**Kick-off: 200 W servo motor with its drive**

Our customer sells automation parts online to small machine builders and retrofitters. They want an AC servo motor and matching drive, sold as one set, 20,000 sets a year. Buyers wire it themselves, with no technician to call. Most returns in this trade are wiring mistakes and parcel damage, so plan for a drop of 0.8 m in the carton.

**Motor**
- 200 W: 0.637 N m at 3,000 rpm, 1.91 N m peak, 4,000 rpm at most.
- Shaft load 180 N across, at the middle of its free length, and 68 N along.
- Standard 60 mm face: 50 h7 pilot, 3 mm high overall; four M5 bolts on a 70 mm circle; 14 h6 shaft ending 30 mm from the face, with a 5 mm key and an M4 end thread.
- No more than 130 mm behind the mounting face.
- Bolted to a metal machine plate, among dust, oil mist and splashes.
- Axes are level and home at power-up. Resolve 0.05 degrees or better. Cogging at most 2% of rated torque.

**Drive**
- 220 V single phase, from a cabinet with a 6 A breaker and a contactor.
- At most 55 mm wide, 205 mm high and 170 mm deep, on a flat panel. Cabinet air reaches 45 °C, and nobody cleans filters.
- Settings and alarms must be usable at the front without a computer, and safe from a passing sleeve.
- No accidental touch of live metal. Service staff must see whether the drive still holds charge, and it must fall below 60 V within 90 s of switching off.

The set weighs at most 2.5 kg without extension cables. Aim for a factory cost of USD 95, for a shop price near USD 220.

We are a medium-sized electromechanical works with moulding, presses, machining, foundry, winding, board assembly, sheet metal and finishing, and the usual suppliers of forgings, extrusions, magnets, rubber, bearings and semiconductors.

# The design

## What 200 W asks of a 60 mm motor

The shaft load sits 15 mm in front of the mounting face. The bearing centres lie 10.5 and 74 mm behind it, so the front bearing carries 180 × 89 / 63.5 = 252 N and the rear one 72 N. The largest bending moment, at the front bearing, is 180 × 25.5 = 4.6 N m. On 15 mm of C45 that is 14 MPa.

Torque is the harder demand. The rotor is 27.6 mm across its magnets and 32 mm long. Rated torque needs a shear at its surface of 0.637 / (2 × 19.1 cm³) = 17 kPa, which a permanent-magnet machine of this size can give. An induction motor could use the other 15 mm of length, but would still have to give 11 kPa, which is too much to expect of one this small.

## Short end turns in a one-piece stator

Distributed windings cross several teeth, and their ends might stand 15 mm out of the stack on each side. Coils on single teeth end within the 5.7 mm rims of their insulators. The motor is 115 mm long this way, and would be about 134 mm with the crossing coils, over the limit. So there are twelve teeth with a coil each, and eight poles.

Separate tooth segments would hold more copper, but they must then be joined into a true bore round a 0.5 mm air gap. I keep whole stamped sheets, 64 of 0.5 mm, and wind with a needle. The price is copper: 124 turns of 0.28 mm wire fill about 35% of their half of the slot.

Each coil carries 0.9 A at the rated 1.8 A. With turns of about 90 mm it has 3.2 ohm, so the twelve lose 12 × 0.81 × 3.2 = 31 W cold, and more when hot. The winding is therefore potted in filled epoxy, and the extruded 6063 housing is shrunk on. Of the 0.09 mm interference, about 0.04 mm goes when both are 70 K hotter; the rest still grips. A set screw in a notch backs it up.

Film liners and moulded nylon rings keep the wire off the iron. The rear ring carries 24 tinned pins, which solder into a ring-shaped board. That board makes the star connection without hand-laid splices.

Skewing the rotor would calm cogging but complicate magnets and assembly. I crown the eight neodymium magnets to a 7 mm radius instead. At 4,000 rpm each pulls outward with about 11 N, which the glass-fibre band takes easily.

## A rotor that goes in from the front

The front bearing is a 6202, held both ways. With 252 N across, and 68 N of pull plus 60 N of preload along the shaft, its equivalent load is about 0.4 kN, which gives some 40,000 h at 3,000 rpm. The rear 6001 floats on a wave washer. At 28 mm it passes through the 29 mm stator bore, so the complete rotor enters with its flange.

The shaft's circlip must be fitted from the front after the flange is on. The lip seal therefore sits in a separate turned carrier, pressed in last. Its disc forms the last part of the 3 mm pilot.

Flange, rear shield and encoder cover are A380 die castings, machined at their fits, seats and screw holes; 20,000 a year pays for the dies. Four M3 × 75 screws clamp the motor. The cover's screws enter the same threaded holes from behind. O-rings, gaskets and potted cable outlets close the joints.

Since the axes home at power-up, an absolute encoder would spend money on something unused. An incremental one with 2,500 lines gives 10,000 steps, or 0.036 degrees.

## Two boards and a casting in a 50 mm book

Power and control need about 199 and 130 cm² of board. Even at the brief's limits, less the signal plug, walls and rear plate, one side of the drive offers only 154 × 199 mm, or 306 cm², so a single board won't fit. Two boards face each other across 35 mm, power at the left and control at the right. A small third one serves the display.

A sheet-metal chassis with an extruded heat sink would be two structures to make and join. One A380 casting is heat sink, rear plate and board carrier at once, which serves the cost aim. Its five fins reach 32 mm and offer about 0.055 m². At 6 W/m²K, each 10 W of loss warms them by some 30 K. A fan would allow smaller fins, but it clogs and wears, and nobody will clean it.

The 10 A power module sees a crest of 5.4 × 1.41 = 7.6 A at peak torque. A chopper feeds braking energy to a resistor in the cabinet.

Two 180 µF capacitors discharge through 99 kohm and the charge lamp. From 340 V to 60 V takes 99,000 × 0.00036 × ln(340/60) = 62 s, or 74 s with capacitors 20% high. From the 368 V at which the overvoltage alarm trips, such capacitors take 78 s. A light pipe shows the lamp at the front.

## A front that buyers can wire and not break

The PC-ABS shell slides on from the front, latches underneath and takes one screw. A door covers the power terminals. Its catch bends 0.35 mm, about 1% strain. A smoked polycarbonate window covers keys, digits and setup socket; sprung hinge pins hold it at any angle.

The command connector has pins and the encoder connector has sockets, so their plugs can't be swapped. The motor's two 0.5 m leads end in keyed in-line plugs with 4 and 15 poles. A damaged extension cable is then replaced without opening the motor. Spring terminals take ferrules from the front, with three poles between the motor's and the mains'.

## Assembly and service

The stator is wound, potted and shrunk into the housing. The phase plug goes on before the rear shield closes. Then the rotor enters, the tie screws go in, and the encoder is phased with direct current through the winding before its cover is fitted.

In the drive, the insulating sheet and power board go onto the casting first, then control and display boards, and then the shell. Once the cables are off, removing one screw and freeing the latch bares all three boards.

## Check against the brief

The drive modelled below still lacks the keyed motor plug asked for under wiring mistakes, and this holds up its release.

- **Torque and speed:** to be tested. I estimate 0.67 N m at 1.8 A and 1.95 N m at 5.4 A with magnets at 80 °C. By air alone, 31 W would heat the motor by over 100 K, so the rating depends on the metal machine plate.
- **Shaft loads:** met, with 14 MPa in the shaft and about 40,000 h of front bearing life. The circlip groove sees 180 × 20 = 3.6 N m on 14.3 mm, or 12.5 MPa. Even four times that, for the notch, is far below C45's fatigue strength of some 250 MPa. A 68 N push exceeds the 60 N preload, so the shaft can then move back by the bore circlip's 0.1 mm of play and the bearing's own. To hold it still, the wave washer must press with more than 68 N.
- **Standard face:** met. The aluminium register is 2 mm high, and the carrier's 49 mm disc completes the 3 mm. The shaft ends at 30 mm and has its 14 h6 fit over the outer 24 mm; behind that it is 15 mm thick. Four 5.5 mm holes on the 70 mm circle take the M5 bolts; the key is 5 mm wide and the end thread M4.
- **Motor length:** met, 115 mm.
- **Resolution:** met, 0.036 degrees.
- **Cogging:** to be tested; estimated under 2%.
- **Dust, oil and splashes:** to be tested. The in-line plugs are not yet specified as sealed, and sealed ones have to be chosen.
- **Drive size:** met, 50 × 185 × 153.5 mm with the signal plug in and the window shut. In use the encoder plug's hood stands about 43 mm in front of the drive, so the cabinet needs some 190 mm of depth plus the cable's bend.
- **220 V supply and 6 A breaker:** running current is about 2.1 A at rated load; peak torque, switching on and the drive's internal supply are to be tested.
- **Drive at 45 °C without a fan:** to be tested.
- **Front settings:** met, with five digits and four keys under the window.
- **Touch safety:** to be tested. The cable opening in the floor is 18 × 14 mm and admits a finger, so safety there rests on the recessed terminals.
- **Charge:** met by calculation, with a lamp and 78 s. A lamp that fails open would go dark and stop this discharge, so a 5.1 V Zener diode bridges it. Through the diode, the longest discharge takes 99,000 × 0.000432 × ln(362.9/54.9) = 81 s. A label on the terminal door warns to wait 90 s after switching off even if the lamp is dark. The open door still stops on this label's right edge and wears it, so the label must end 2 mm further left.
- **Mass:** met by estimate, 2.1 kg.
- **Parcel drop:** to be tested, once the carton and its padding are designed; neither exists yet.
- **Wiring mistakes:** missed. Keyed plugs rule out some, but mains can still be put on the motor terminals. The motor cable must instead end in a keyed plug that passes the floor opening, with its own socket on the power board. A plug that fits the 17 mm between door and terminals, the socket's place and the cost have to be worked out.
- **Cost:** not costed; parts and work must be added up against the USD 95 before release. The combined casting, incremental encoder, whole stator sheets and absence of a fan serve it.

Two further limits remain. There is no safe torque-off, so a safe stop needs the cabinet's contactor. That still leaves up to 29 J in the capacitors, enough to jerk an axis, so the enable input also feeds a photorelay that cuts the power module's 15 V without the processor. The stop circuit must open both. One relay is no rated safety function, and how soon it stops the gates is to be tested. Each encoder also needs phasing by hand.

design.py (build123d, millimetres) builds the pieces and their assembly, and ends with product, the parts list, where each made piece names the folder of its shop programs. Its other words: bodies: what moves as one, the first standing still; joins: how the copies of a body hold; joints: a tree, each at 0 in the pose drawn; holds_by: the pair that keeps a setting, or hand, or load; stops: copies that meet at the end of a range; followers: pushed along until they touch; cables: drawn only; order: each copy with the way it comes from, and how far; show: about six seconds of the product at work; stands: false if it is held, hung or bolted down; mounted: what a wall, door or bench holds; window: a spring in windows of both bodies; in_place: wound, tied or threaded where it sits; limbs: a latch, tab or flap that bends as part of its piece; carries: the load of its use; yearly: how many are made in a year; spec: the ratings, loads, sizes and flows of such a product; drives: what moves each axis; tools: tool points with their payload. Part 1 of 3:

FILE: design.py
"""200 W AC servo motor, 60 mm flange, with its book-style drive."""
from functools import cache
from math import cos, pi, radians, sin, tan

from build123d import *


# ---------------------------------------------------------------- sizes of the motor
# The motor's own frame: z along the shaft, 0 at the flange's mounting face, y up.
FRAME, FRAME_R = 60, 5
MOTOR_AT, MOTOR_YAW = (104, 78, FRAME / 2), -43
PILOT_D, PILOT_H = 49.99, 3  # 50 h7, the register of a 60 mm servo flange
DISC_D, DISC_T = 49, 0.9  # the seal carrier's disc is the pilot's whole face
REGISTER_H = PILOT_H - DISC_T - 0.1
BOLT_PCD, BOLT_D = 70, 5.5  # for four M5 bolts
FLANGE_EAR, FLANGE_L, HOUSING_L, SHIELD_L, MOTOR_L = 7, 9, 62, 14, 115
HOUSING_END = -FLANGE_L - HOUSING_L
SHIELD_END = HOUSING_END - SHIELD_L
FLAT_W = 39  # the flat sides, between the corner reliefs
TIE_X, TIE_Y, TIE_SEAT, NOTCH_W = 15.5, 26, -3.5, 7
TIES = [(sx * TIE_X, sy * TIE_Y) for sx in (1, -1) for sy in (1, -1)]
RECESS_D, RECESS_Z = 47.5, 0.5  # under the disc
STOCK = 0.5  # on the faces of castings that are machined
DRAFT_OUT, DRAFT_IN = 1.5, 3  # die castings
SHUT_OFF = 3  # the lean of faces at which a mould's halves meet
CLEAR = {2.5: 2.9, 3: 3.4, 4: 4.5}  # clearance holes
PITCH = {2.5: 0.45, 3: 0.5, 4: 0.7}

FRONT_BORE, FRONT_OD, FRONT_W, FRONT_Z = 15, 35, 11, -5  # bearing 6202
REAR_BORE, REAR_OD, REAR_W, REAR_Z = 12, 28, 8, -70  # bearing 6001
CARRIER_BORE, CARRIER_TIGHT, SEAL_OD, SEAL_W, SEAL_TIGHT, SEAL_MOUTH = 30, 0.07, 25, 4, 0.25, 16
HUB_D, HUB_END, POCKET_D, POCKET_Z = 41, -18.7, 48, -4  # the flange's bearing hub
FLANGE_CORE_D, FLANGE_CORE_L = 3.6, 7  # blind holes that core out its thick places from behind
CLIP_GROOVE_D, CLIP_GROOVE_W = 37, 1.6  # DIN 472 for a 35 bore
FRONT_SEAT, FRONT_SPIGOT_L, REAR_SPIGOT_L, SPIGOT_PLAY = 53, 4, 3, 0.03
ORING_DEPTH, ORING_W, ORING_LAND = 0.78, 1.3, 0.7  # for 1 mm cord
SHIELD_BORE, SHIELD_FLOOR, SHIELD_HUB_D, SHIELD_HUB_Z = 48.6, -81.5, 33, -69.5
WAVE_GAP, WAVE_T, SHAFT_PASS = 1.5, 0.35, 14
PLATE_ROOM_D, PLATE_ROOM_H, PLATE_BOSS_Z = 35, 1, -80  # the room that the encoder's plate springs in, and the bosses for its screws
COVER_SPIGOT_D, COVER_SPIGOT_L, COVER_SPIGOT_T = 49.5, 2.5, 1.5  # it bottoms in the cover, and so sets the gasket's squeeze
EARTH_AT = (0, -20.3)  # the earth screw in the rear shield
EARTH_Z, LUG_T, LOCK_T = -77.5, 0.6, {3: 0.6, 4: 0.8}  # its seat, its lug, and toothed washers as set
GASKET_T, GASKET_SET = 1, 0.8  # as cut, and squeezed by 20%
COVER_Z = SHIELD_END - GASKET_SET
COVER_FLANGE, COVER_D, COVER_R = 3, 52.2, 5
COVER_BORE, COVER_WALL, COVER_RIB_W, COVER_RIB_Y = COVER_SPIGOT_D + 0.1, 2, 4.6, 19.6
SHIELD_PAD_Y, COVER_PAD_Y, COVER_PAD_W = 29.3, 27.5, 24.6
POWER_OUTLET_Z, ENCODER_OUTLET_Z = -78, -104
LEAD_HOLE = 6  # under each outlet
OUTLET_W, OUTLET_L, OUTLET_H, OUTLET_STEP, OUTLET_WALL = 25, 13.6, 16.5, 0.6, 1.6  # the box stands in a step from its foot's ends
OUTLET_SCREWS, OUTLET_SEAT = [(9.5, 4), (-9.5, -4)], 3.5  # across, forward
PORT_D, LEAD_D = 8, 6
SCOOP_W, SCOOP_Z, SCOOP_LEAN, PORT_UP = 10.2, 5, 40, 5.6  # the port lies so far up the slanted floor of a scoop
ANCHOR_D, ANCHOR_T, JACKET_IN = 9.4, 1.2, 3.5  # the grommet's inner flange, and the jacket's end behind the port's face
BUSH_L, COLLAR_T, FOOT_R, CORE_WIRE_D = 6.5, 0.5, 2.4, 1.5
MOTOR_LABEL, MOTOR_LABEL_Z, FILM_T = (33, 28), -26, 0.2

SHAFT_D, SHAFT_OUT, SHAFT_STEP = 13.995, 30, 5  # 14 h6
KEY_W, KEYWAY_W, KEY_DEPTH, KEYWAY_L, KEY_L = 5, 4.98, 3, 21, 16  # DIN 6885, P9, for a 14 shaft
END_TAP, END_TAP_L = 4, 15
COLLAR_D, WAIST_D, STUB_D, STUB_END = 18, 13.8, 7.99, -99
JOURNAL_TIGHT, CORE_TIGHT = 0.01, 0.04
SHAFT_GROOVE_D, SHAFT_GROOVE_W = 14.3, 1.1  # DIN 471 for a 15 shaft
STUB_Z, STUB_TAP_L = -79, 8

SHEET, SHEETS, STACK_Z = 0.5, 64, -26
STACK_L = SHEET * SHEETS
STACK_END = STACK_Z - STACK_L
INTERLOCK_D, INTERLOCK_H, INTERLOCK_TIGHT = 1.5, 0.3, 0.02  # half-sheared pegs, by which the die stacks the sheets into packs
ROTOR_LOCKS, ROTOR_LOCK_R, STATOR_LOCKS, STATOR_LOCK_R = 4, 9, 6, 24.6
TEETH, STATOR_OD, STATOR_BORE, STATOR_TIGHT = 12, 54, 29, 0.09  # 0.05 of the shrink fit is left at full heat
NOTCHES, STACK_NOTCH_W, STACK_NOTCH_Y, STATOR_SCREW_Z = 3, 3.1, 25.9, -32  # two take the welds, the top one a set screw
TOOTH_W, SHOE_Y, YOKE_Y, SLOT_MOUTH = 4.4, 15.8, 23, 1.8
POLES, ROTOR_BORE, CORE_D, NIB_W, NIB_H = 8, 14, 21.6, 0.9, 0.6
BALANCE_T, BALANCE_HOLE = 1.2, 1.8  # the rings at both ends of the rotor
MAGNET_T, MAGNET_ARC, CROWN_R, BAND_T, GLUE = 3, 39, 7, 0.2, 0.03
ROTOR_D = CORE_D + 2 * MAGNET_T
LINER_T, LINER_PLAY, LINER_PROUD, LINER_LIP, NEEDLE_LANE = 0.25, 0.02, 2.5, 3, 1.1  # the film in the slots, and the winding needle's room
BRIDGE_T, CHEEK_H, CHEEK_Y, POST_H, INSULATOR_R = 2.6, 5.7, 14.8, 6.7, 25.9  # the insulators on the stack's ends
PEGS, PEG_HOLE, PEG_TIGHT, PEG_L = 3, 1.5, 0.08, 3  # they hold each insulator on the stack
PIN_D, PIN_L, PIN_X, PIN_Y, PIN_FOOT, PIN_FLAT, PIN_POINT = 1, 6.2, 3, 24.1, 2.7, 1, 0.3
BOARD_T, RING_OD, RING_ID, RING_PIN_HOLE = 1.6, 51.6, 29.6, 1.3
PHASE_TOOTH, PHASE_R, PHASE_PITCH, PHASE_BASE, PHASE_H = 8, 19, 3.96, 2, 8  # the header and plug on the connection ring
RING_Z = STACK_END - POST_H
ENCODER_D, ENCODER_Z, ENCODER_L, ENCODER_PCD, ENCODER_PLATE = 35, -87.5, 17.5, 40.6, 0.3
ENCODER_TRIM, ENCODER_SOCKET_Y, ENCODER_SOCKET = 10, -12.5, (17, 4.5, 3)  # degrees each way in its plate's slots; the socket on its back
INLINE_PITCH, INLINE_BODY, INLINE_POWER, INLINE_SIGNAL = 4.14, 24, (2, 2), (5, 3)  # the leads' plugs, by columns and rows

# ---------------------------------------------------------------- sizes of the drive
# The drive stands in the product's frame: its front at y = 0, its left side at x = 0.
WIDTH, HEIGHT, DEPTH, CORNER_R = 50, 185, 145, 2
WALL, FRONT_WALL, SHELL_END, SHELL_DRAFT = 2.9, 2.5, 140.5, 0.5  # the wall thins toward the rear
FIN_BAY_X, FIN_BAY_Y, FIN_BAY_Z = 25, 84.5, 177  # under the roof's skirt, the fins lie open to the right and downward
EAR_NOTCH_X, EAR_NOTCH_Z, RAMP_FROM, RAMP_TO = 13, 174, 84, 111
LABEL_Y, LABEL_Z, LABEL_SIZE, LABEL_DEPTH = 71.5, 94.5, (59, 85), 0.6
VENT_W, VENT_PITCH = 2, 4
VENT_FIELDS = [(12.5, 9, 32, 12), (32.5, 22, 32, 12), (19, 7, 94, 8)]  # middle x, length, first y, slots
GRILLE_X, GRILLE_L, GRILLE_W, GRILLE_SLOTS = 35.5, 21, 3.5, 9  # in the roof, two slots over each channel between the fins
DOOR_X, DOOR_Z0, DOOR_Z1, DOOR_T, DOOR_GAP, DOOR_LIP, DOOR_GRIP = 25.3, 10.5, 111.5, 1.5, 0.3, 3.5, 5.5
DOOR_LUG_W, DOOR_LUG_H = 6, 1.5
DOOR_AXIS, DOOR_PIN_D, DOOR_PIN_L, DOOR_SWING = (22.35, 2.65), 3, 1.8, 96
DOOR_LAND = 3.3  # at both ends of the nail gap; the shut door's lip lies on them
DOOR_LABEL_X, DOOR_LABEL = 12, (18, 36)  # the warning, on the flat of the door's front; the open door still stops on its right edge, at about 92 degrees, and wears it: it must end 2 mm further left
BARREL_L, BAY_DEPTH, CABLE_WAY = 3, 19, (13.5, 10.5, 18, 14)  # the way in the floor: middle, width and depth
CATCH_X, CATCH_Y, CATCH_Z, CATCH_T, CATCH_W, CATCH_L = 5.9, 11.2, 40, 1.1, 8, 12.7  # the door's finger, and the foot of its barb
BARB_H, BARB_ANGLE, KEEPER_W = 0.4, 38, 2.7  # it opens with about 7 N and shuts with 2.5
WINDOW_W, WINDOW_Z0, WINDOW_Z1, WINDOW_OUT, WINDOW_SKIRT, WINDOW_T = 49, 141, 184, 7.5, 4, 1.5
WINDOW_BEVELS = (3, 2.5, 6)  # sides, top, bottom
WINDOW_AXIS, KNUCKLE_R, KNUCKLE_W, WINDOW_SWING = (-2.4, 181.8), 2.2, 4, 123
HINGE_HOLE, HINGE_PIN_L, HINGE_PIN_WALL = 2.05, 6, 0.25  # for a light coiled spring pin ISO 8751 2 x 6
PIN_TIGHT, HINGE_CHEEK, TOP_BEVEL = 0.09, 2.5, 29
BEZEL_Z, BEZEL_SIZE, BEZEL_T, FRONT_PLAY = 163.3, (45.4, 41.4), 1.5, 1  # the play is that round what stands on the display board
BEZEL_GATE, PIPE_LAND = (5, 0.8), 0.6  # the shell's pocket for the scar of the bezel's gate, and the light pipe's tip, which takes its gate
DSUB_X, DSUB_Z, DSUB_Y = 35.7, (58.5, 22), 3
DSUB_FLANGE, DSUB_POSTS = (12.5, 30.8), 25  # D-sub shell size E
WELL_X, WELL_SIZE, WELL_DEPTH = 36.6, (18, 34), 4
STRIP_X, STRIP_Z, STRIP_POLES, STRIP_PITCH, STRIP_OUT = 40.1, 109.5, 14, 3.81, 8.5
STRIP_OVER, STRIP_Y = 0.8, 4
HEADER_H, HEADER_DEPTH, PLUG_T = 7.25, 9.2, 10.4  # those of the MC 1,5 header and of its side-entry plug, MCVW 1,5
STRIP_L = STRIP_POLES * STRIP_PITCH + STRIP_OVER
DIGITS, DIGIT_PITCH, DIGIT_Z, DISPLAY_H, DISPLAY_T = 5, 7.6, 166.5, 12.8, 6
LAMPS, LAMP_D = [(26.5, 138.2), (37, 176)], 2  # charge, status
PIPE_HEAD, PIPE_SEAT, PIPE_TIGHT, PIPE_BOSS_Y, CHARGE_Y = (3, 1), 2.4, 0.08, 5.5, 24.5  # the charge lamp stands on the power board, behind a light pipe
KEYS, KEY_PITCH, KEYS_Z, BUTTON_D, KEYPAD_PEGS = 4, 9, 153, 6, (-9, 9)
SWITCH_H, KEY_GAP, RAIL_SET = 2.05, 0.2, 0.3
SETUP_AT = (26, 177)  # the serial socket

PARTING_X, WEB_X, SEAT_X, SINK_Z, SINK_DRAFT = 18, 14.5, 14, 2.6, 1.7
PLATE_T, EAR_D, EARS = 4.4, 5, [(4.7, 180.3), (45.3, 4.7)]  # for M4 cabinet screws, reached with the driver tilted 8 degrees
FINS, FIN_Y, FIN_PITCH, FIN_ROOT = 5, 86.8, 11, 3.6
ARMS, ARM_W, SPINE_Y, SPINE_W = (9, 121, 176), 10.5, 10.5, 6
ARM_RIB_T, ARM_RIB_H, LIVE_ROOM = 3, 10, 3  # the casting keeps off the capacitors' cans
EARTH_FACE, EARTH_BAR_T, EARTH_TOP, EARTH_SCREWS = 19, 5.5, 41, [(15, 19), (15, 30)]  # for the lugs of the mains' earth and of the motor's
LATCH_X, LATCH_Y, LATCH_W, LATCH_L, LATCH_Z, LATCH_PAD_Z, LATCH_PLAY = 20, 132.4, 4, 5, 0.3, 1.9, 0.25  # underneath
SHELL_SCREW_AT, SHELL_SCREW_D, SHELL_SCREW_L = (18.5, FIN_Y + (FINS - 1) * FIN_PITCH), 2.5, 8  # on top
POWER_X, CONTROL_X, DISPLAY_Y = 7, 42, 6  # the faces of the boards that carry the parts
POWER_SCREWS = [(27, 9), (27, 121), (27, 175), (131, 10), (131, 161)]  # y, z
CONTROL_SCREWS = [(31, 9), (73, 9), (22, 121), (27, 176), (77, 176)]  # y, z
DISPLAY_SCREWS = [(15, 143.5), (15, 177)]  # x, z
BOSS_D, POST_D, SCREW_TAP = 7, 6, 7.5
MODULE_AT, MODULE_SIZE, MODULE_SCREWS = (FIN_Y + 2 * FIN_PITCH, 62), (22, 44.4, 5.4), 40
POWER_OUTLINE = [(20, 5, 1), (137, 5, 1), (137, 167, 1), (108, 167, 2), (79, 179.5, 2), (20, 179.5, 1)]
CONTROL_OUTLINE = [(6, 4.5, 1), (81, 4.5, 1), (81, 180.5, 1), (11, 180.5, 1), (11, 138.5, 1), (6, 138.5, 1)]
DISPLAY_OUTLINE = [(4, 140.2, 1), (46, 140.2, 1), (46, 181.3, 1), (4, 181.3, 1)]
POWER_POLES, POWER_PITCH, POWER_Z, POWER_Y = 8, 7.62, 75.8, 20  # W, V, U for the motor; P+, PB, spare, N, L for the cabinet
CAPACITORS, CAPACITOR_SIZE = [(42, 159.5), (66, 159.5)], (22, 25)
RECTIFIER_AT, RELAY_AT = (58.5, 98.7), (78.3, 103.5)
LAMP_DIODE_AT, ENABLE_RELAY_AT = (30, 138.2), (90, 28)
TRANSDUCERS, TRANSDUCER_SIZE = [(54.7, 35), (40.2, 35)], (12, 24, 12)  # in phases W and V
FLYBACK_AT, FLYBACK_PITCH, FLYBACK_ROWS, FLYBACK_CORE, FLYBACK_H = (72.5, 28), 5, 15, (20, 20, 5.7), 15  # the transformer, on a lying EF20 core
LINK_AT, LINK_WAYS, RISER_AT, RISER_WAYS = (46, 19), 9, (39.5, 148), 5


# ---------------------------------------------------------------- helpers
def slope(degrees):
    return tan(radians(degrees))


def outline(corners):
    """A sketch through corners (x, y) or (x, y, radius)."""
    with BuildSketch(mode=Mode.PRIVATE) as sketch:
        with BuildLine():
            Polyline([c[:2] for c in corners], close=True)
        make_face()
        for radius in {c[2] for c in corners if len(c) > 2 and c[2]}:
            spots = [Vector(*c[:2]) for c in corners if c[2:] == (radius,)]
            fillet([v for v in sketch.vertices() if any((Vector(v) - s).length < 1e-4 for s in spots)], radius)
    face = sketch.sketch_local.face()
    return face if face.normal_at().Z > 0 else -face


def turned(profile):
    """The section (r, z) of a round body, to revolve about z."""
    return Plane.XZ * outline(profile)


def around(corners, count):
    """The corners, repeated evenly round the origin."""
    turns = [2 * pi * k / count for k in range(count)]
    return [(x * cos(a) - y * sin(a), x * sin(a) + y * cos(a), *r) for a in turns for x, y, *r in corners]


def block(x0, x1, y0, y1, z0, z1):
    return Solid.make_box(x1 - x0, y1 - y0, z1 - z0, Plane((x0, y0, z0)))


def rod(d, length, at, along=(0, 0, 1), draft=0):
    """A cylinder, or with draft a cone that narrows, from a point along a direction."""
    plane = Plane(at, z_dir=along)
    return Solid.make_cone(d / 2, d / 2 - length * slope(draft), length, plane) if draft else Solid.make_cylinder(d / 2, length, plane)


def drilled_depth(d, depth):
    return depth + 3 * PITCH[d]


def tapped(d, depth, at, along):
    """A blind thread at its major diameter, with the tap drill's hole and point beyond it."""
    r, deep = (d - PITCH[d]) / 2, drilled_depth(d, depth)
    section = turned([(0, 0), (d / 2, 0), (d / 2, depth), (r, depth), (r, deep), (0, deep + r / slope(59))])
    return Plane(at, z_dir=along).location * Solid.revolve(section, 360, Axis.Z)


def side(x):
    """The plane of y and z at x, which looks toward +x."""
    return Plane.YZ.offset(x)


def front(y):
    """The plane of x and z at y, which looks toward the viewer."""
    return Plane.XZ.offset(-y)


def rectangle(u, v, width, height, radius=0):
    return [(u + su * width / 2, v + sv * height / 2, radius) for su, sv in ((-1, -1), (1, -1), (1, 1), (-1, 1))]


# ---------------------------------------------------------------- motor: case
F, E = FRAME / 2, FLAT_W / 2
RELIEF = [(F, E, 1.5), (27.6, E, 0.4), (27.6, E - 0.9, 0.4), (25.8, E - 0.9, 0.4), (25.8, E, 0.4), (22.8, E, 2)]
HOUSING_OUTLINE = around(RELIEF + [(y, x, r) for x, y, r in RELIEF[::-1]], 4)
HOUSING_VOID = FRONT_SEAT - 2 * STOCK
TIE_CORE = 3.6
BOLTS = [(BOLT_PCD / 2 * cos(radians(a)), BOLT_PCD / 2 * sin(radians(a))) for a in (45, 135, 225, 315)]
FRONT_BACK = FRONT_Z - FRONT_W
FRONT_SPIGOT_END = -FLANGE_L - FRONT_SPIGOT_L
REAR_SPIGOT_END = HOUSING_END + REAR_SPIGOT_L
REAR_FLOOR = REAR_Z - REAR_W - WAVE_GAP


def spigot(d, root, end):
    """The section of a spigot with its O-ring groove and lead-in, from its root to its end."""
    r, way = (d - SPIGOT_PLAY) / 2, 1 if end > root else -1
    a, b, floor = root + way * ORING_LAND, root + way * (ORING_LAND + ORING_W), d / 2 - ORING_DEPTH
    return [(r, root), (r, a), (floor, a), (floor, b), (r, b), (r, end - way * 0.3), (r - 0.3, end)]


@cache
def tie_notches():
    """The room for the tie screws' heads, open to the flange's face and edge."""
    with BuildPart() as part:
        with BuildSketch(Plane.XY.offset(TIE_SEAT)):
            with Locations(*[(x, y + (5 if y > 0 else -5)) for x, y in TIES]):
                SlotCenterToCenter(10, NOTCH_W - 0.4, rotation=90)
        extrude(amount=STOCK - TIE_SEAT, taper=-DRAFT_IN)
    return part.part


@cache
def flange_casting():
    """Parted at the mounting face."""
    back, pilot, end = -FLANGE_L - STOCK, PILOT_D / 2 + STOCK, FRONT_SPIGOT_END - STOCK
    lean = slope(DRAFT_IN)
    with BuildPart() as part:
        extrude(Plane.XY.offset(STOCK) * outline(rectangle(0, 0, FRAME, FRAME, FRAME_R)), back - STOCK, taper=DRAFT_OUT)
        with BuildSketch(Plane.XY.offset(-FLANGE_EAR)):
            for k in range(4):
                add(outline([(F + 2, E), (F + 2, F + 2), (E, F + 2), (E, 22.8, 2), (22.8, E, 2)]).rotate(Axis.Z, 90 * k))
        extrude(amount=-FLANGE_L / 3, taper=-DRAFT_OUT, mode=Mode.SUBTRACT)
        revolve(turned([(0, STOCK), (pilot + 0.1, STOCK), (pilot, REGISTER_H + STOCK), (0, REGISTER_H + STOCK)]), Axis.Z)
        revolve(turned([(0, back), (FRONT_SEAT / 2 + STOCK + 0.1, back), (FRONT_SEAT / 2 + STOCK, end), (0, end)]), Axis.Z)
        revolve(turned([(HUB_D / 2 + (POCKET_Z - HUB_END) * lean, POCKET_Z, 0.8), (POCKET_D / 2, POCKET_Z, 0.8),
                        (POCKET_D / 2 + (POCKET_Z - end) * lean, end), (HUB_D / 2 + (end - HUB_END) * lean, end)]), Axis.Z, mode=Mode.SUBTRACT)
        revolve(turned([(0, end), (HUB_D / 2 + (end - HUB_END) * lean, end), (HUB_D / 2 - STOCK * lean, HUB_END - STOCK), (0, HUB_END - STOCK)]), Axis.Z)
        seat, bore = FRONT_OD / 2 - 0.3, CARRIER_BORE / 2 - 0.3
        revolve(turned([(0, REGISTER_H + STOCK), (RECESS_D / 2 - 0.3, REGISTER_H + STOCK), (RECESS_D / 2 - 0.5, RECESS_Z + STOCK, 0.8), (bore - 0.3, RECESS_Z + STOCK),
                        (bore, FRONT_Z - STOCK), (seat - 0.6, FRONT_Z - STOCK, 0.8), (seat, HUB_END - STOCK), (0, HUB_END - STOCK)]), Axis.Z, mode=Mode.SUBTRACT)
        add(tie_notches(), mode=Mode.SUBTRACT)
        add([rod(FLANGE_CORE_D, FLANGE_CORE_L, (y, x, back), draft=DRAFT_IN) for x, y in TIES], mode=Mode.SUBTRACT)
    return part.part


FLANGE_FRONT = [(FRAME, 0), (PILOT_D / 2, 0), (PILOT_D / 2, REGISTER_H - 0.3), (PILOT_D / 2 - 0.3, REGISTER_H), (RECESS_D / 2, REGISTER_H), (RECESS_D / 2, RECESS_Z)]
FLANGE_BORE = [(CARRIER_BORE / 2 + 0.4, RECESS_Z), (CARRIER_BORE / 2, RECESS_Z - 0.4), (CARRIER_BORE / 2, FRONT_Z), (FRONT_OD / 2, FRONT_Z), (FRONT_OD / 2, FRONT_BACK),
               (CLIP_GROOVE_D / 2, FRONT_BACK), (CLIP_GROOVE_D / 2, FRONT_BACK - CLIP_GROOVE_W), (FRONT_OD / 2, FRONT_BACK - CLIP_GROOVE_W),
               (FRONT_OD / 2, HUB_END + 0.4), (FRONT_OD / 2 + 0.4, HUB_END)]


def make_front_flange():
    with BuildPart() as part:
        add(flange_casting())
        section = FLANGE_FRONT + FLANGE_BORE + [(HUB_D / 2 + 1, HUB_END), (HUB_D / 2 + 1, FRONT_SPIGOT_END)]
        section += spigot(FRONT_SEAT, -FLANGE_L, FRONT_SPIGOT_END)[::-1] + [(FRAME, -FLANGE_L)]
        revolve(turned(section), Axis.Z, mode=Mode.INTERSECT)
        with Locations(*BOLTS):
            CounterSinkHole(BOLT_D / 2, BOLT_D / 2 + 0.4, counter_sink_angle=90)
        with Locations(*TIES):
            Hole(CLEAR[3] / 2)
    return part.part


CARRIER_T, CARRIER_HUB = PILOT_H - RECESS_Z, (CARRIER_BORE + CARRIER_TIGHT) / 2
CARRIER_OUTSIDE = [(CARRIER_HUB - 0.3, -SEAL_W), (CARRIER_HUB, 0.6 - SEAL_W), (CARRIER_HUB, 0), (RECESS_D / 2 - 0.5, 0), (RECESS_D / 2 - 0.5, CARRIER_T - DISC_T),
                   (DISC_D / 2, CARRIER_T - DISC_T), (DISC_D / 2, CARRIER_T - 0.3), (DISC_D / 2 - 0.3, CARRIER_T)]
CARRIER_INSIDE = [(SEAL_OD / 2 + 0.3, -SEAL_W), (SEAL_OD / 2, 0.8 - SEAL_W), (SEAL_OD / 2, 0), (SEAL_MOUTH / 2, 0), (SEAL_MOUTH / 2, CARRIER_T)]


def make_seal_carrier():
    """Its hub holds the lip seal, and is pressed into the flange until its shoulder, z = 0, seats in the recess."""
    with BuildPart() as part:
        revolve(turned(CARRIER_OUTSIDE + CARRIER_INSIDE[::-1]), Axis.Z)
    return part.part


HOUSING_BORE = [(FRONT_SEAT / 2 + 0.4, -FLANGE_L), (FRONT_SEAT / 2, -FLANGE_L - 0.6), (FRONT_SEAT / 2, STACK_Z), (STATOR_OD / 2, STACK_Z),
                (STATOR_OD / 2, HOUSING_END + 0.6), (STATOR_OD / 2 + 0.4, HOUSING_END)]


def make_housing():
    with BuildPart() as part:
        with BuildSketch(Plane.XY.offset(-FLANGE_L)):
            add(outline(HOUSING_OUTLINE))
            with Locations(*TIES):
                Circle(TIE_CORE / 2, mode=Mode.SUBTRACT)
        extrude(amount=-HOUSING_L)
        revolve(turned([(0, -FLANGE_L), *HOUSING_BORE, (0, HOUSING_END)]), Axis.Z, mode=Mode.SUBTRACT)
        add(rod(3, F - STACK_NOTCH_Y, (0, F, STATOR_SCREW_Z), (0, -1, 0)), mode=Mode.SUBTRACT)  # under the label
    return part.part


@cache
def end_outline():
    """Rear shield, cover and gasket: round, with a flat above and below that takes the screws."""
    with BuildSketch() as sketch:
        Circle(F - 0.2)
        RectangleRounded(FLAT_W, FRAME, 3)
        fillet([v for v in sketch.vertices() if abs(abs(v.X) - E) < 1e-3 and abs(v.Y) < F - 4], 2)
    return sketch.sketch.face()


ENCODER_SCREWS = [(ENCODER_PCD / 2, 0), (-ENCODER_PCD / 2, 0)]
SHIELD_BOSSES = [(*EARTH_AT, EARTH_Z), *[(x, y, PLATE_BOSS_Z) for x, y in ENCODER_SCREWS]]


@cache
def shield_casting():
    """Parted at the face that meets the housing."""
    face, tip, lean = HOUSING_END + STOCK, REAR_SPIGOT_END + STOCK, slope(DRAFT_IN)
    back, ring, room = SHIELD_END - STOCK, COVER_SPIGOT_D / 2, SHIELD_END + PLATE_ROOM_H
    with BuildPart() as part:
        extrude(Plane.XY.offset(face) * end_outline(), back - face, taper=DRAFT_OUT)
        revolve(turned([(0, face), (STATOR_OD / 2 + STOCK + 0.1, face), (STATOR_OD / 2 + STOCK, tip), (0, tip)]), Axis.Z)
        revolve(turned([(ring - COVER_SPIGOT_T - STOCK - 0.1, back), (ring + STOCK + 0.1, back), (ring + STOCK, back - COVER_SPIGOT_L),
                        (ring - COVER_SPIGOT_T - STOCK + 0.1, back - COVER_SPIGOT_L)]), Axis.Z)
        hub, seat, top = SHIELD_HUB_D / 2, REAR_OD / 2 - 0.3, SHIELD_HUB_Z + STOCK
        revolve(turned([(0, tip), (SHIELD_BORE / 2, tip), (SHIELD_BORE / 2 - (tip - SHIELD_FLOOR) * lean, SHIELD_FLOOR, 1),
                        (hub + (top - SHIELD_FLOOR) * lean, SHIELD_FLOOR, 1), (hub, top), (seat, top), (seat - 0.5, REAR_FLOOR + STOCK, 0.8),
                        (SHAFT_PASS / 2, REAR_FLOOR + STOCK), (SHAFT_PASS / 2 - (REAR_FLOOR + STOCK - room) * lean, room), (0, room)]), Axis.Z, mode=Mode.SUBTRACT)
        for x, y, top in SHIELD_BOSSES:
            add(rod(8.4, top - SHIELD_FLOOR + 1, (x, y, SHIELD_FLOOR - 1), draft=DRAFT_IN))
        add(rod(PLATE_ROOM_D, room - back, (0, 0, back), draft=DRAFT_IN), mode=Mode.SUBTRACT)
        add([rod(2, 5.5, (x, y, z), (0, 0, way), DRAFT_OUT) for x, y in TIES for z, way in ((face, -1), (back, 1))], mode=Mode.SUBTRACT)  # cored for the tap drill
    return part.part


SHIELD_SEAT = [(REAR_OD / 2 + 0.41, SHIELD_HUB_Z), (REAR_OD / 2 + 0.01, SHIELD_HUB_Z - 0.4), (REAR_OD / 2 + 0.01, REAR_FLOOR)]
SHIELD_BACK = [(COVER_SPIGOT_D / 2 - COVER_SPIGOT_T, SHIELD_END), (COVER_SPIGOT_D / 2 - COVER_SPIGOT_T, SHIELD_END - COVER_SPIGOT_L),
               (COVER_SPIGOT_D / 2 - 0.3, SHIELD_END - COVER_SPIGOT_L), (COVER_SPIGOT_D / 2, SHIELD_END - COVER_SPIGOT_L + 0.3), (COVER_SPIGOT_D / 2, SHIELD_END)]
OUTLET_TAP = 4.5


def make_rear_shield():
    with BuildPart() as part:
        add(shield_casting())
        section = [(FRAME, HOUSING_END), *spigot(STATOR_OD, HOUSING_END, REAR_SPIGOT_END), (20, REAR_SPIGOT_END), (20, SHIELD_HUB_Z), *SHIELD_SEAT]
        section += [(1, REAR_FLOOR), (1, SHIELD_END), *SHIELD_BACK, (FRAME, SHIELD_END)]
        revolve(turned(section), Axis.Z, mode=Mode.INTERSECT)
        add(block(-F, F, SHIELD_PAD_Y, FRAME, SHIELD_END - 1, HOUSING_END + 1), mode=Mode.SUBTRACT)
        with Locations(*TIES):
            Hole(3 / 2)
        with Locations(*ENCODER_SCREWS):
            Hole(2.5 / 2)
        with Locations(EARTH_AT):
            Hole(3 / 2)
        add(rod(LEAD_HOLE, 9.5, (0, SHIELD_PAD_Y, POWER_OUTLET_Z), (0, -1, 0)), mode=Mode.SUBTRACT)
        for x, ahead in OUTLET_SCREWS:
            add(tapped(2.5, OUTLET_TAP, (x, SHIELD_PAD_Y, POWER_OUTLET_Z + ahead), (0, -1, 0)), mode=Mode.SUBTRACT)
    return part.part


@cache
def cover_casting():
    """Parted at its open face."""
    face, lean, outer = COVER_Z + STOCK, slope(DRAFT_IN), COVER_D / 2
    root, inner, mouth = COVER_Z - COVER_FLANGE, -MOTOR_L + COVER_WALL, outer - COVER_WALL
    with BuildPart() as part:
        extrude(Plane.XY.offset(face) * end_outline(), root - face, taper=DRAFT_OUT)
        revolve(turned([(0, root), (outer, root), (outer - (root + MOTOR_L) * lean, -MOTOR_L, COVER_R), (0, -MOTOR_L)]), Axis.Z)
        pad = rectangle(0, (COVER_PAD_Y + 1 + 19) / 2, COVER_PAD_W + 0.6, COVER_PAD_Y + 1 - 19, 1)
        extrude(Plane.XY.offset(root) * outline(pad), ENCODER_OUTLET_Z - OUTLET_L / 2 - root, taper=DRAFT_OUT)
        with BuildPart(mode=Mode.SUBTRACT):
            revolve(turned([(0, face), (mouth, face), (mouth - (face - inner) * lean, inner, COVER_R - COVER_WALL), (0, inner)]), Axis.Z)
            for x, ahead in OUTLET_SCREWS:  # ribs, in which the outlet's screw holes stay blind
                tip = ENCODER_OUTLET_Z + ahead + COVER_RIB_W / 2
                extrude(Plane.XY.offset(tip) * outline(rectangle(x, COVER_RIB_Y + 3, COVER_RIB_W, 6, 1)), inner - tip - 1, taper=-DRAFT_IN, mode=Mode.SUBTRACT)
    return part.part


COVER_PAD_FRONT, COVER_SEAT_Z = ENCODER_OUTLET_Z + OUTLET_L / 2 + 2, SHIELD_END - COVER_SPIGOT_L


def make_encoder_cover():
    with BuildPart() as part:
        add(cover_casting())
        revolve(turned([(0, COVER_Z + 1), (FRAME, COVER_Z + 1), (FRAME, COVER_Z), (COVER_BORE / 2 + 0.3, COVER_Z), (COVER_BORE / 2, COVER_Z - 0.3),
                        (COVER_BORE / 2, COVER_SEAT_Z), (0, COVER_SEAT_Z)]), Axis.Z, mode=Mode.SUBTRACT)
        add(block(-F, F, COVER_PAD_Y, FRAME, -MOTOR_L, COVER_PAD_FRONT), mode=Mode.SUBTRACT)
        with Locations(*[(x, y, COVER_Z) for x, y in TIES]):
            Hole(CLEAR[3] / 2, COVER_FLANGE + 0.01)
        add(rod(LEAD_HOLE, 7, (0, COVER_PAD_Y, ENCODER_OUTLET_Z), (0, -1, 0)), mode=Mode.SUBTRACT)
        for x, ahead in OUTLET_SCREWS:
            add(tapped(2.5, OUTLET_TAP, (x, COVER_PAD_Y, ENCODER_OUTLET_Z + ahead), (0, -1, 0)), mode=Mode.SUBTRACT)
    return part.part


def make_cover_gasket():
    with BuildPart() as part:
        with BuildSketch():
            add(end_outline())
            Circle(COVER_BORE / 2 + 0.1, mode=Mode.SUBTRACT)
            with Locations(*TIES):
                Circle(CLEAR[3] / 2, mode=Mode.SUBTRACT)
        extrude(amount=GASKET_T)
    return part.part


# The outlet stands on z = 0, and its lead leaves toward -y and upward.
OUTLET_HOLES = [(x, -ahead) for x, ahead in OUTLET_SCREWS]
PORT_WAY = Vector(0, -cos(radians(SCOOP_LEAN)), sin(radians(SCOOP_LEAN)))
PORT_AT = Vector(0, -OUTLET_L / 2, SCOOP_Z) + Vector(0, sin(radians(SCOOP_LEAN)), cos(radians(SCOOP_LEAN))) * PORT_UP
PORT = Plane(PORT_AT, x_dir=(1, 0, 0), z_dir=PORT_WAY).location


def screw_corner(x, y, reach):
    """The outlet's corner, to so far round its screw."""
    return outline(rectangle(x + (3 if x > 0 else -3), y + (3 if y > 0 else -3), 2 * reach + 6, 2 * reach + 6, reach))


def outlet_scoop(wall):
    """The scoop in the outlet's front, or with a wall all that the room inside keeps off."""
    with BuildPart() as part:
        extrude(outline(rectangle(0, 0, SCOOP_W + 2 * wall - 0.2, 2 * OUTLET_L)), OUTLET_H + 1, taper=-1)
        split(bisect_by=Plane(PORT_AT - PORT_WAY * wall, z_dir=PORT_WAY))
    return part.part


@cache
def outlet_room():
    w, l = OUTLET_W / 2 - OUTLET_STEP - OUTLET_WALL, OUTLET_L / 2 - OUTLET_WALL
    step = abs(OUTLET_SCREWS[0][0]) - 4
    with BuildPart() as part:
        extrude(outline([(-w, -l, 0.6), (step, -l, 0.6), (step, 0.2, 1.5), (w, 0.2, 0.6), (w, l, 0.6), (-step, l, 0.6), (-step, -0.2, 1.5), (-w, -0.2, 0.6)]),
                OUTLET_H - OUTLET_WALL, taper=0.6)
        add(outlet_scoop(OUTLET_WALL), mode=Mode.SUBTRACT)
    return part.part


@cache
def outlet_moulding():
    with BuildPart() as part:
        extrude(outline(rectangle(0, 0, OUTLET_W - 2 * OUTLET_STEP, OUTLET_L, 1)), OUTLET_H, taper=0.6)
        fillet(part.faces().sort_by(Axis.Z)[-1].edges(), 0.5)
        extrude(outline(rectangle(0, 0, OUTLET_W, OUTLET_L, 1.5)), OUTLET_SEAT, taper=0.6)
        add(outlet_scoop(0), mode=Mode.SUBTRACT)
        for x, y in OUTLET_HOLES:
            extrude(Plane.XY.offset(OUTLET_SEAT) * screw_corner(x, y, 2.6), OUTLET_H, taper=-0.6, mode=Mode.SUBTRACT)
            add(rod(2 * FOOT_R, GASKET_SET, (x, y, 0), (0, 0, -1)))  # the screw draws this foot down on the metal
            add(rod(CLEAR[2.5] + 0.1, OUTLET_SEAT + GASKET_SET, (x, y, -GASKET_SET), draft=0.8), mode=Mode.SUBTRACT)
        add(outlet_room(), mode=Mode.SUBTRACT)
    return part.part


def make_cable_outlet():
    r, deep = PORT_D / 2, OUTLET_WALL + 0.1
    with BuildPart() as part:
        add(outlet_moulding())
        port = Solid.revolve(turned([(0, -1), (r, -1), (r, deep), (0, deep + r / slope(59))]), 360, Axis.Z)
        add(Plane(PORT_AT, z_dir=-PORT_WAY).location * port, mode=Mode.SUBTRACT)
    return part.part


def make_outlet_gasket():
    with BuildPart() as part:
        with BuildSketch():
            RectangleRounded(OUTLET_W, OUTLET_L, 1.5)
            Circle(LEAD_HOLE / 2, mode=Mode.SUBTRACT)
            add([screw_corner(x, y, FOOT_R + 0.2) for x, y in OUTLET_HOLES], mode=Mode.SUBTRACT)
        extrude(amount=GASKET_T)
    return part.part


def make_outlet_potting():
    """Embeds the jacket's end and the grommet's inner flange, and seals the lead; it stops just above the bush's collar."""
    with BuildPart() as part:
        add(outlet_room())
        add([rod(d, deep, PORT_AT, -PORT_WAY) for d, deep in ((ANCHOR_D, OUTLET_WALL + ANCHOR_T), (LEAD_D, JACKET_IN))], mode=Mode.SUBTRACT)
        split(bisect_by=Plane.XY.offset(GASKET_T - GASKET_SET + COLLAR_T + 0.1))
    return part.part


def make_motor_label():
    with BuildPart() as part:
        extrude(outline(rectangle(0, 0, *MOTOR_LABEL, 1.5)), FILM_T)
    return part.part


# ---------------------------------------------------------------- motor: rotor
JOURNAL_F, JOURNAL_R = (FRONT_BORE + JOURNAL_TIGHT) / 2, (REAR_BORE + JOURNAL_TIGHT) / 2
CORE_SEAT, COLLAR_END, CORE_END = (ROTOR_BORE + CORE_TIGHT) / 2, STACK_Z + BALANCE_T, STACK_END - BALANCE_T - 0.3
SHAFT_FRONT = [(SHAFT_D / 2 - 0.5, SHAFT_OUT), (SHAFT_D / 2, SHAFT_OUT - 0.5), (SHAFT_D / 2, SHAFT_STEP + 0.8), (JOURNAL_F, SHAFT_STEP),
               (JOURNAL_F, FRONT_BACK), (COLLAR_D / 2, FRONT_BACK)]
SHAFT_REAR = [(COLLAR_D / 2, COLLAR_END), (CORE_SEAT, COLLAR_END), (CORE_SEAT, CORE_END), (WAIST_D / 2, CORE_END - 0.5), (WAIST_D / 2, REAR_Z),
              (JOURNAL_R, REAR_Z), (JOURNAL_R, STUB_Z + 0.6), (JOURNAL_R - 0.4, STUB_Z), (STUB_D / 2, STUB_Z), (STUB_D / 2, STUB_END + 0.4), (STUB_D / 2 - 0.4, STUB_END)]
KEY_Z = SHAFT_OUT - KEYWAY_L


def make_shaft():
    with BuildPart() as part:
        revolve(turned([(0, SHAFT_OUT), *SHAFT_FRONT, *SHAFT_REAR, (0, STUB_END)]), Axis.Z)
        revolve(turned(rectangle(SHAFT_GROOVE_D / 2 + 1, FRONT_Z + SHAFT_GROOVE_W / 2, 2, SHAFT_GROOVE_W)), Axis.Z, mode=Mode.SUBTRACT)
        for d, depth, z, way in ((END_TAP, END_TAP_L, SHAFT_OUT, -1), (3, STUB_TAP_L, STUB_END, 1)):
            add(tapped(d, depth, (0, 0, z), (0, 0, way)), mode=Mode.SUBTRACT)
            add(rod(d + 1, d / 2, (0, 0, z), (0, 0, way), draft=45), mode=Mode.SUBTRACT)
        with BuildSketch(front(SHAFT_D / 2 - KEY_DEPTH)):
            with Locations((0, SHAFT_OUT)):
                SlotOverall(2 * KEYWAY_L, KEYWAY_W, rotation=90)
        extrude(amount=-KEY_W, mode=Mode.SUBTRACT)
    return part.part


def make_key():
    with BuildPart() as part:
        with BuildSketch(front(0)):
            SlotOverall(KEY_L, KEY_W, rotation=90)
        extrude(amount=-KEY_W)
        chamfer(part.faces().sort_by(Axis.Y)[-1].edges(), 0.25)
    return part.part


def spaced(radius, count, start):
    """Points on a circle, the first at this angle."""
    return around([(radius * cos(radians(start)), radius * sin(radians(start)))], count)


ROTOR_INTERLOCKS, CROWN_AT = spaced(ROTOR_LOCK_R, ROTOR_LOCKS, 180 / POLES), ROTOR_D / 2 - CROWN_R


def lamination(face, interlocks):
    """One sheet; its pegs press into the pits of the next."""
    with BuildPart() as part:
        extrude(face, SHEET)
        add([rod(INTERLOCK_D + INTERLOCK_TIGHT, INTERLOCK_H, (x, y, SHEET)) for x, y in interlocks])
        add([rod(INTERLOCK_D, INTERLOCK_H, (x, y, 0)) for x, y in interlocks], mode=Mode.SUBTRACT)
    return part.part


def rotor_section():
    """Its nibs space the magnets."""
    with BuildSketch() as sketch:
        Circle(CORE_D / 2)
        with PolarLocations(CORE_D / 2, POLES):
            RectangleRounded(2 * NIB_H, NIB_W, 0.25)
        Circle(ROTOR_BORE / 2, mode=Mode.SUBTRACT)
    return sketch.sketch.face()


def make_rotor_lamination():
    return lamination(rotor_section(), ROTOR_INTERLOCKS)


def make_magnet():
    """Lies along x. It is crowned, so that its field fades toward its edges and the rotor doesn't cog."""
    half = ROTOR_D * slope(MAGNET_ARC / 2)
    with BuildPart() as part:
        with BuildSketch():
            with Locations((CROWN_AT, 0)):
                Circle(CROWN_R)
            add(outline([(0, 0), (ROTOR_D, -half), (ROTOR_D, half)]), mode=Mode.INTERSECT)
            Circle(CORE_D / 2 + GLUE, mode=Mode.SUBTRACT)
        extrude(amount=STACK_L)
    return part.part


def make_ring(bore, outside, width):
    with BuildPart() as part:
        with BuildSketch():
            Circle(outside / 2)
            Circle(bore / 2, mode=Mode.SUBTRACT)
        extrude(amount=width)
    return part.part


def make_balancing_ring():
    """Shuts in the magnets at one end, and takes the balancing cuts; its holes clear the pack's last pegs."""
    with BuildPart() as part:
        add(make_ring(ROTOR_BORE, ROTOR_D, BALANCE_T))
        with Locations(*ROTOR_INTERLOCKS):
            Hole(BALANCE_HOLE / 2)
    return part.part


def make_rotor_band():
    """It runs straight from crown to crown."""
    with BuildPart() as part:
        with BuildSketch():
            for r, mode in ((CROWN_R + BAND_T, Mode.ADD), (CROWN_R, Mode.SUBTRACT)):
                add(outline([(x, y, r) for x, y in spaced(CROWN_AT + r / cos(pi / POLES), POLES, 180 / POLES)]), mode=mode)
        extrude(amount=STACK_L)
    return part.part


def make_bearing_ring(bore, outside, width, inner):
    """The inner ring with its raceway, or the outer ring with the balls and seals."""
    land = bore + 0.32 * (outside - bore)
    with BuildPart() as part:
        add(make_ring(bore, land, width) if inner else make_ring(land + 0.2, outside, width))
        with Locations((0, 0, width / 2)):
            Torus(land / 2 + 1, 1.5 + 0.05 * inner, mode=Mode.SUBTRACT if inner else Mode.ADD)
    return part.part


def make_circlip(bore, outside, thick, lug_r):
    with BuildPart() as part:
        with BuildSketch():
            Circle(outside / 2)
            Circle(bore / 2, mode=Mode.SUBTRACT)
            with Locations((3, lug_r), (-3, lug_r)):
                Circle(1.9)
                Circle(0.7, mode=Mode.SUBTRACT)
            with Locations((0, lug_r)):
                Rectangle(2.4, 12, mode=Mode.SUBTRACT)
        extrude(amount=thick)
    return part.part


def make_wave_washer():
    """Three waves, drawn 0.2 higher than the gap that it presses in."""
    bore, outside, thick = 22, 27.4, WAVE_T
    swing = (WAVE_GAP + 0.2 - thick) / 2
    rims = [Edge.make_spline([Vector(d / 2 * cos(a), d / 2 * sin(a), swing * (1 + cos(3 * a))) for a in (k * pi / 18 for k in range(36))], periodic=True) for d in (bore, outside)]
    with BuildPart() as part:
        extrude(Face.make_surface_from_curves(*rims), thick, dir=(0, 0, 1))
    return part.part


def make_shaft_seal():
    r = (SEAL_OD + SEAL_TIGHT) / 2
    with BuildPart() as part:
        revolve(turned([(r, 0), (r, -SEAL_W), (r - 1.2, -SEAL_W), (r - 1.2, -1), (9.2, -1), (8.8, -3.2), (8, -3.2), (FRONT_BORE / 2 - 0.05, -2.4), (8.3, 0)]), Axis.Z)
    return part.part


def make_o_ring(bore):
    with BuildPart() as part:
        Torus(bore / 2 + 0.5, 0.5)
    return part.part


# ---------------------------------------------------------------- motor: stator
HALF_SLOT = slope(180 / TEETH)
LINED = LINER_T + 0.05
COIL_Y0, COIL_Y1, COIL_X = SHOE_Y + LINED, YOKE_Y - LINED, TOOTH_W / 2 + LINED


def across_slot(corners):
    """The same corners on the next tooth, in the opposite order."""
    a = radians(360 / TEETH)
    return [(-x * cos(a) + y * sin(a), x * sin(a) + y * cos(a), *r) for x, y, *r in corners[::-1]]


def off_slot_middle(y, width):
    """The x that leaves a lane of this width down the middle of the slot."""
    return y * HALF_SLOT - width / 2 / cos(pi / TEETH)


def slot_corners():
    """The slot beside the tooth that lies along y; its mouth runs on into the bore."""
    t = TOOTH_W / 2
    mouth = [(off_slot_middle(y, SLOT_MOUTH), y) for y in (SHOE_Y - 3, SHOE_Y)]
    flank = [mouth[0], (*mouth[1], 0.25), (t, SHOE_Y, 0.25), (t, YOKE_Y, 0.25)]
    return flank + [(YOKE_Y * HALF_SLOT, YOKE_Y, 1)] + across_slot(flank)


STACK_NOTCH = rectangle(0, STACK_NOTCH_Y + 0.8, STACK_NOTCH_W, 1.6, 0.25)
STATOR_INTERLOCKS, STATOR_PEGS = spaced(STATOR_LOCK_R, STATOR_LOCKS, 0), spaced(STATOR_LOCK_R, PEGS, -90)  # each behind a tooth


def make_stator_lamination():
    with BuildSketch() as sketch:
        Circle((STATOR_OD + STATOR_TIGHT) / 2)
        Circle(STATOR_BORE / 2, mode=Mode.SUBTRACT)
        slot = outline(slot_corners())
        add([slot.rotate(Axis.Z, 360 / TEETH * k) for k in range(TEETH)], mode=Mode.SUBTRACT)
        add([outline(STACK_NOTCH).rotate(Axis.Z, 360 / NOTCHES * k) for k in range(NOTCHES)], mode=Mode.SUBTRACT)
        with Locations(*STATOR_PEGS):
            Circle(PEG_HOLE / 2, mode=Mode.SUBTRACT)
    return lamination(sketch.sketch.face(), STATOR_INTERLOCKS)


def liner_corners(depth):
    """A face of the slot liner, at this depth in the film from its outside."""
    off, r, lane = LINER_PLAY + depth, 2 * LINER_T - depth, NEEDLE_LANE - 2 * (LINER_PLAY + LINER_T - depth)
    x, low, high, lip = TOOTH_W / 2 + off, SHOE_Y + off, YOKE_Y - off, SHOE_Y + LINER_LIP + depth * sin(pi / TEETH)
    flank = [(off_slot_middle(lip, lane), lip), (off_slot_middle(low, lane), low, r), (x, low, r), (x, high, r)]
    return flank + [(high * HALF_SLOT, high, r + 0.5)] + across_slot(flank)


def make_slot_liner():
    """Its lips line the slot's mouth in winding, and are then tucked up between the coils: they shut the slot.
    Round the lips, and over the cuffs that stand proud of the stack, the wire is 2.5 or more from the iron."""
    with BuildPart() as part:
        extrude(outline(liner_corners(0) + liner_corners(LINER_T)[::-1]), STACK_L + 2 * LINER_PROUD)
    return part.part

def make_tooth_insulator():
    """One ring for all the teeth, pegged into the stack, whose face is z = 0: each tooth has a bridge between two liners' cuffs, and a cheek toward the bore."""
    inner, outer, r = SHOE_Y - LINER_PLAY, YOKE_Y + LINER_PLAY, (PEG_HOLE + PEG_TIGHT) / 2
    with BuildPart(mode=Mode.PRIVATE) as tooth:
        extrude(outline(rectangle(0, (inner + outer) / 2, TOOTH_W - 2 * LINER_PLAY, outer - inner + 1)), BRIDGE_T)
        extrude(outline(rectangle(0, (CHEEK_Y + inner) / 2, 2 * off_slot_middle(CHEEK_Y, NEEDLE_LANE), inner - CHEEK_Y)), CHEEK_H, taper=0.6)
    with BuildPart(mode=Mode.PRIVATE) as peg:
        revolve(turned([(0, 0), (r, 0), (r, 0.5 - PEG_L), (r - 0.25, -PEG_L), (0, -PEG_L)]), Axis.Z)
    with BuildPart() as part:
        add(rod(2 * INSULATOR_R, CHEEK_H, (0, 0, 0), draft=0.6))
        extrude(outline(around([(outer * HALF_SLOT, outer, 0.8)], TEETH)), CHEEK_H, taper=-0.6, mode=Mode.SUBTRACT)
        with PolarLocations(0, TEETH):
            add(tooth.part)
        with Locations(*STATOR_PEGS):
            add(peg.part)
        add([rod(INTERLOCK_D + 0.3, INTERLOCK_H + 0.2, (x, y, 0)) for x, y in STATOR_INTERLOCKS], mode=Mode.SUBTRACT)
    return part.part


RING_PINS = around([(PIN_X, PIN_Y), (-PIN_X, PIN_Y)], TEETH)  # start and end of each coil


def terminal_pins():
    return [Rot(0, 0, 360 / TEETH * k) * Pos(x, PIN_Y, PIN_FOOT) * make_terminal_pin() for k in range(TEETH) for x in (PIN_X, -PIN_X)]


def make_terminal_insulator():
    """The same at the rear, moulded round all the pins, with posts for the connection ring."""
    with BuildPart() as part:
        add(make_tooth_insulator())
        with BuildSketch(Plane.XY.offset(CHEEK_H)):
            with PolarLocations(PIN_Y, TEETH):
                Rectangle(1.8, 2.6)
        extrude(amount=POST_H - CHEEK_H)
        add(terminal_pins(), mode=Mode.SUBTRACT)
    return part.part


@cache
def make_terminal_pin():
    """Its foot is swaged flat, and so holds in the plastic; its point finds the hole in the connection ring."""
    flat, round_z = outline(rectangle(0, 0, 1.96 * PIN_D, 0.4 * PIN_D, 0.15)), PIN_FLAT + 1.2 * PIN_D
    with BuildPart() as part:
        extrude(flat, PIN_FLAT)
        loft([Plane.XY.offset(PIN_FLAT) * flat, Plane.XY.offset(round_z) * outline(rectangle(0, 0, PIN_D, PIN_D, 0.49 * PIN_D))])
        add(rod(PIN_D, PIN_L - round_z, (0, 0, round_z)))
        chamfer(part.edges().sort_by(Axis.Z)[-1], PIN_POINT)
    return part.part


@cache
def make_coil():
    """124 turns round the tooth that lies along y, with both ends wrapped round their pins; the stack's rear face is z = 0."""
    core = STACK_L + 2 * BRIDGE_T
    with BuildPart() as part:
        for y in (COIL_Y0, COIL_Y1):
            depth = off_slot_middle(y, NEEDLE_LANE) - COIL_X
            with BuildSketch(front(y)):
                with Locations((0, -STACK_L / 2)):
                    RectangleRounded(2 * (COIL_X + depth), core + 2 * depth, depth)
        loft()
        add(block(-COIL_X, COIL_X, SHOE_Y, YOKE_Y, -STACK_L - BRIDGE_T, BRIDGE_T), mode=Mode.SUBTRACT)
        for x in (PIN_X, -PIN_X):
            add([block(x - 0.2, x + 0.2, COIL_Y1 - 0.6, COIL_Y1 - 0.2, CHEEK_H - 1.2, CHEEK_H + 0.5), block(x - 0.2, x + 0.2, COIL_Y1 - 0.6, PIN_Y, CHEEK_H + 0.1, CHEEK_H + 0.5),
                 rod(PIN_D + 0.7, 0.7, (x, PIN_Y, CHEEK_H + 0.05))])
            add(rod(PIN_D, 2, (x, PIN_Y, CHEEK_H - 0.5)), mode=Mode.SUBTRACT)
    return part.part


def make_stator_potting():
    """Cast under vacuum: it soaks the coils, fills the needle's lanes, and embeds the end turns up to the insulators' rims. The stack's rear face is z = 0.
    What soaks in between the turns and behind the liners is left out"""
    low, high = (SHOE_Y + LINER_LIP) / cos(pi / TEETH), COIL_Y1 / cos(pi / TEETH) - 0.2
    with BuildPart() as part:
        with BuildSketch(Plane.XY.offset(BRIDGE_T), Plane.XY.offset(-STACK_L - CHEEK_H)):
            add(outline(around([(YOKE_Y * HALF_SLOT, YOKE_Y, 0.8)], TEETH)))
            add(outline(around([(SHOE_Y * HALF_SLOT, SHOE_Y)], TEETH)), mode=Mode.SUBTRACT)
        extrude(amount=CHEEK_H - BRIDGE_T)
        with PolarLocations(0, TEETH):
            add(make_coil(), mode=Mode.SUBTRACT)
        with BuildSketch(Plane.XY.offset(BRIDGE_T + 1)):
            with PolarLocations((low + high) / 2, TEETH, 180 / TEETH):
                Rectangle(high - low, NEEDLE_LANE - 2 * GLUE)
        extrude(amount=-STACK_L - 2 * (BRIDGE_T + 1))
    return part.part


PHASE_SEAT = Plane((0, 0, BOARD_T), x_dir=(*RING_PINS[2 * PHASE_TOOTH], 0), z_dir=(0, 0, 1)).location * Pos(PHASE_R, 0)  # x points outward
PHASE_POLES = [-PHASE_PITCH, 0, PHASE_PITCH]  # U, V, W
RING_LEADS = [tuple((PHASE_SEAT * Pos(0, y)).position)[:2] for y in PHASE_POLES]


def make_connection_ring():
    with BuildPart() as part:
        with BuildSketch():
            Circle(RING_OD / 2)
            Circle(RING_ID / 2, mode=Mode.SUBTRACT)
            with Locations(*RING_PINS, *RING_LEADS):
                Circle(RING_PIN_HOLE / 2, mode=Mode.SUBTRACT)
        extrude(amount=BOARD_T)
    return part.part


def make_phase_header():
    """The wall beside its pins keys the plug."""
    half = 1.5 * PHASE_PITCH
    with BuildPart() as part:
        add([block(-1.9, 3, -half, half, 0, PHASE_BASE), block(2.1, 3, -PHASE_PITCH, PHASE_PITCH, 0, PHASE_H - 1.5)])
        add([rod(PIN_D, PHASE_H - 0.6, (0, y, -BOARD_T - 0.5)) for y in PHASE_POLES])
    return part.part


def make_phase_plug():
    """The cores enter from above. Its friction lock is left out"""
    half = 1.5 * PHASE_PITCH
    with BuildPart() as part:
        add(block(-1.9, 3, -half, half, PHASE_BASE, PHASE_H))
        add(block(2, 3, -PHASE_PITCH - 0.1, PHASE_PITCH + 0.1, 0, PHASE_H), mode=Mode.SUBTRACT)
        add([rod(d, length, (0, y, z)) for y in PHASE_POLES for d, length, z in ((PIN_D, PHASE_H - 2.4, 0), (CORE_WIRE_D + 1, 2, PHASE_H - 2))], mode=Mode.SUBTRACT)
    return part.part


def make_insulating_ring():
    """Lies between the soldered pins and the rear shield."""
    return make_ring(46, STATOR_OD - 1, FILM_T)


# ---------------------------------------------------------------- motor: encoder and leads
ENCODER_END = ENCODER_Z - ENCODER_L


def encoder_socket(wall, y0, y1):
    """A length of the socket on the encoder's back, or of the room inside it."""
    width, depth, high = ENCODER_SOCKET
    back = ENCODER_END - SHIELD_END
    return block(wall - width / 2, width / 2 - wall, ENCODER_SOCKET_Y + y0, ENCODER_SOCKET_Y + y1, back - high + wall, back - wall)


def make_encoder_body():
    """Its spring plate lies on z = 0 with its two slotted ears only, and gives 1 mm toward the shield. Its socket opens downward."""
    start, depth = ENCODER_Z - SHIELD_END, ENCODER_SOCKET[1]
    with BuildPart() as part:
        add(rod(ENCODER_D, ENCODER_L, (0, 0, start), (0, 0, -1)))
        with BuildSketch():
            Rectangle(ENCODER_PCD, 4.6)
            RectangleRounded(28, 20, 3)
            for angle in (0, 180):
                arc = Edge.make_circle(ENCODER_PCD / 2, start_angle=angle - ENCODER_TRIM, end_angle=angle + ENCODER_TRIM)
                SlotArc(arc, 5.2)
                SlotArc(arc, CLEAR[2.5] - 0.2, mode=Mode.SUBTRACT)
        extrude(amount=-ENCODER_PLATE)
        add([rod(3.5, -start, (0, y, 0), (0, 0, -1)) for y in (8.2, -8.2)])
        Hole(12.1 / 2)
        add(encoder_socket(0, 0, depth))
        add(encoder_socket(0.5, 0, depth - 1), mode=Mode.SUBTRACT)
    return part.part


def make_encoder_core_plug():
    """Its keys and its fifteen contacts are left out"""
    with BuildPart() as part:
        add([encoder_socket(0.5, 0, ENCODER_SOCKET[1] - 1.2), encoder_socket(0.1, -1.8, 0)])
    return part.part


def make_encoder_hub():
    """Phasing: direct current from U into V and W holds the rotor; a hollow driver turns the hub by its slot until track U switches,
    and the hub's screw is tightened through it. The plate's slots take out what is left."""
    with BuildPart() as part:
        revolve(turned([(4.3, SHIELD_END - 1), (6, SHIELD_END - 1), (6, ENCODER_END), (3.2, ENCODER_END), (3.2, STUB_END - 2), (CLEAR[3] / 2, STUB_END - 2),
                        (CLEAR[3] / 2, STUB_END), (4, STUB_END), (4, SHIELD_END - 1.3)]), Axis.Z)
        add(block(-6, 6, -1, 1, ENCODER_END, ENCODER_END + 1.5), mode=Mode.SUBTRACT)
    return part.part
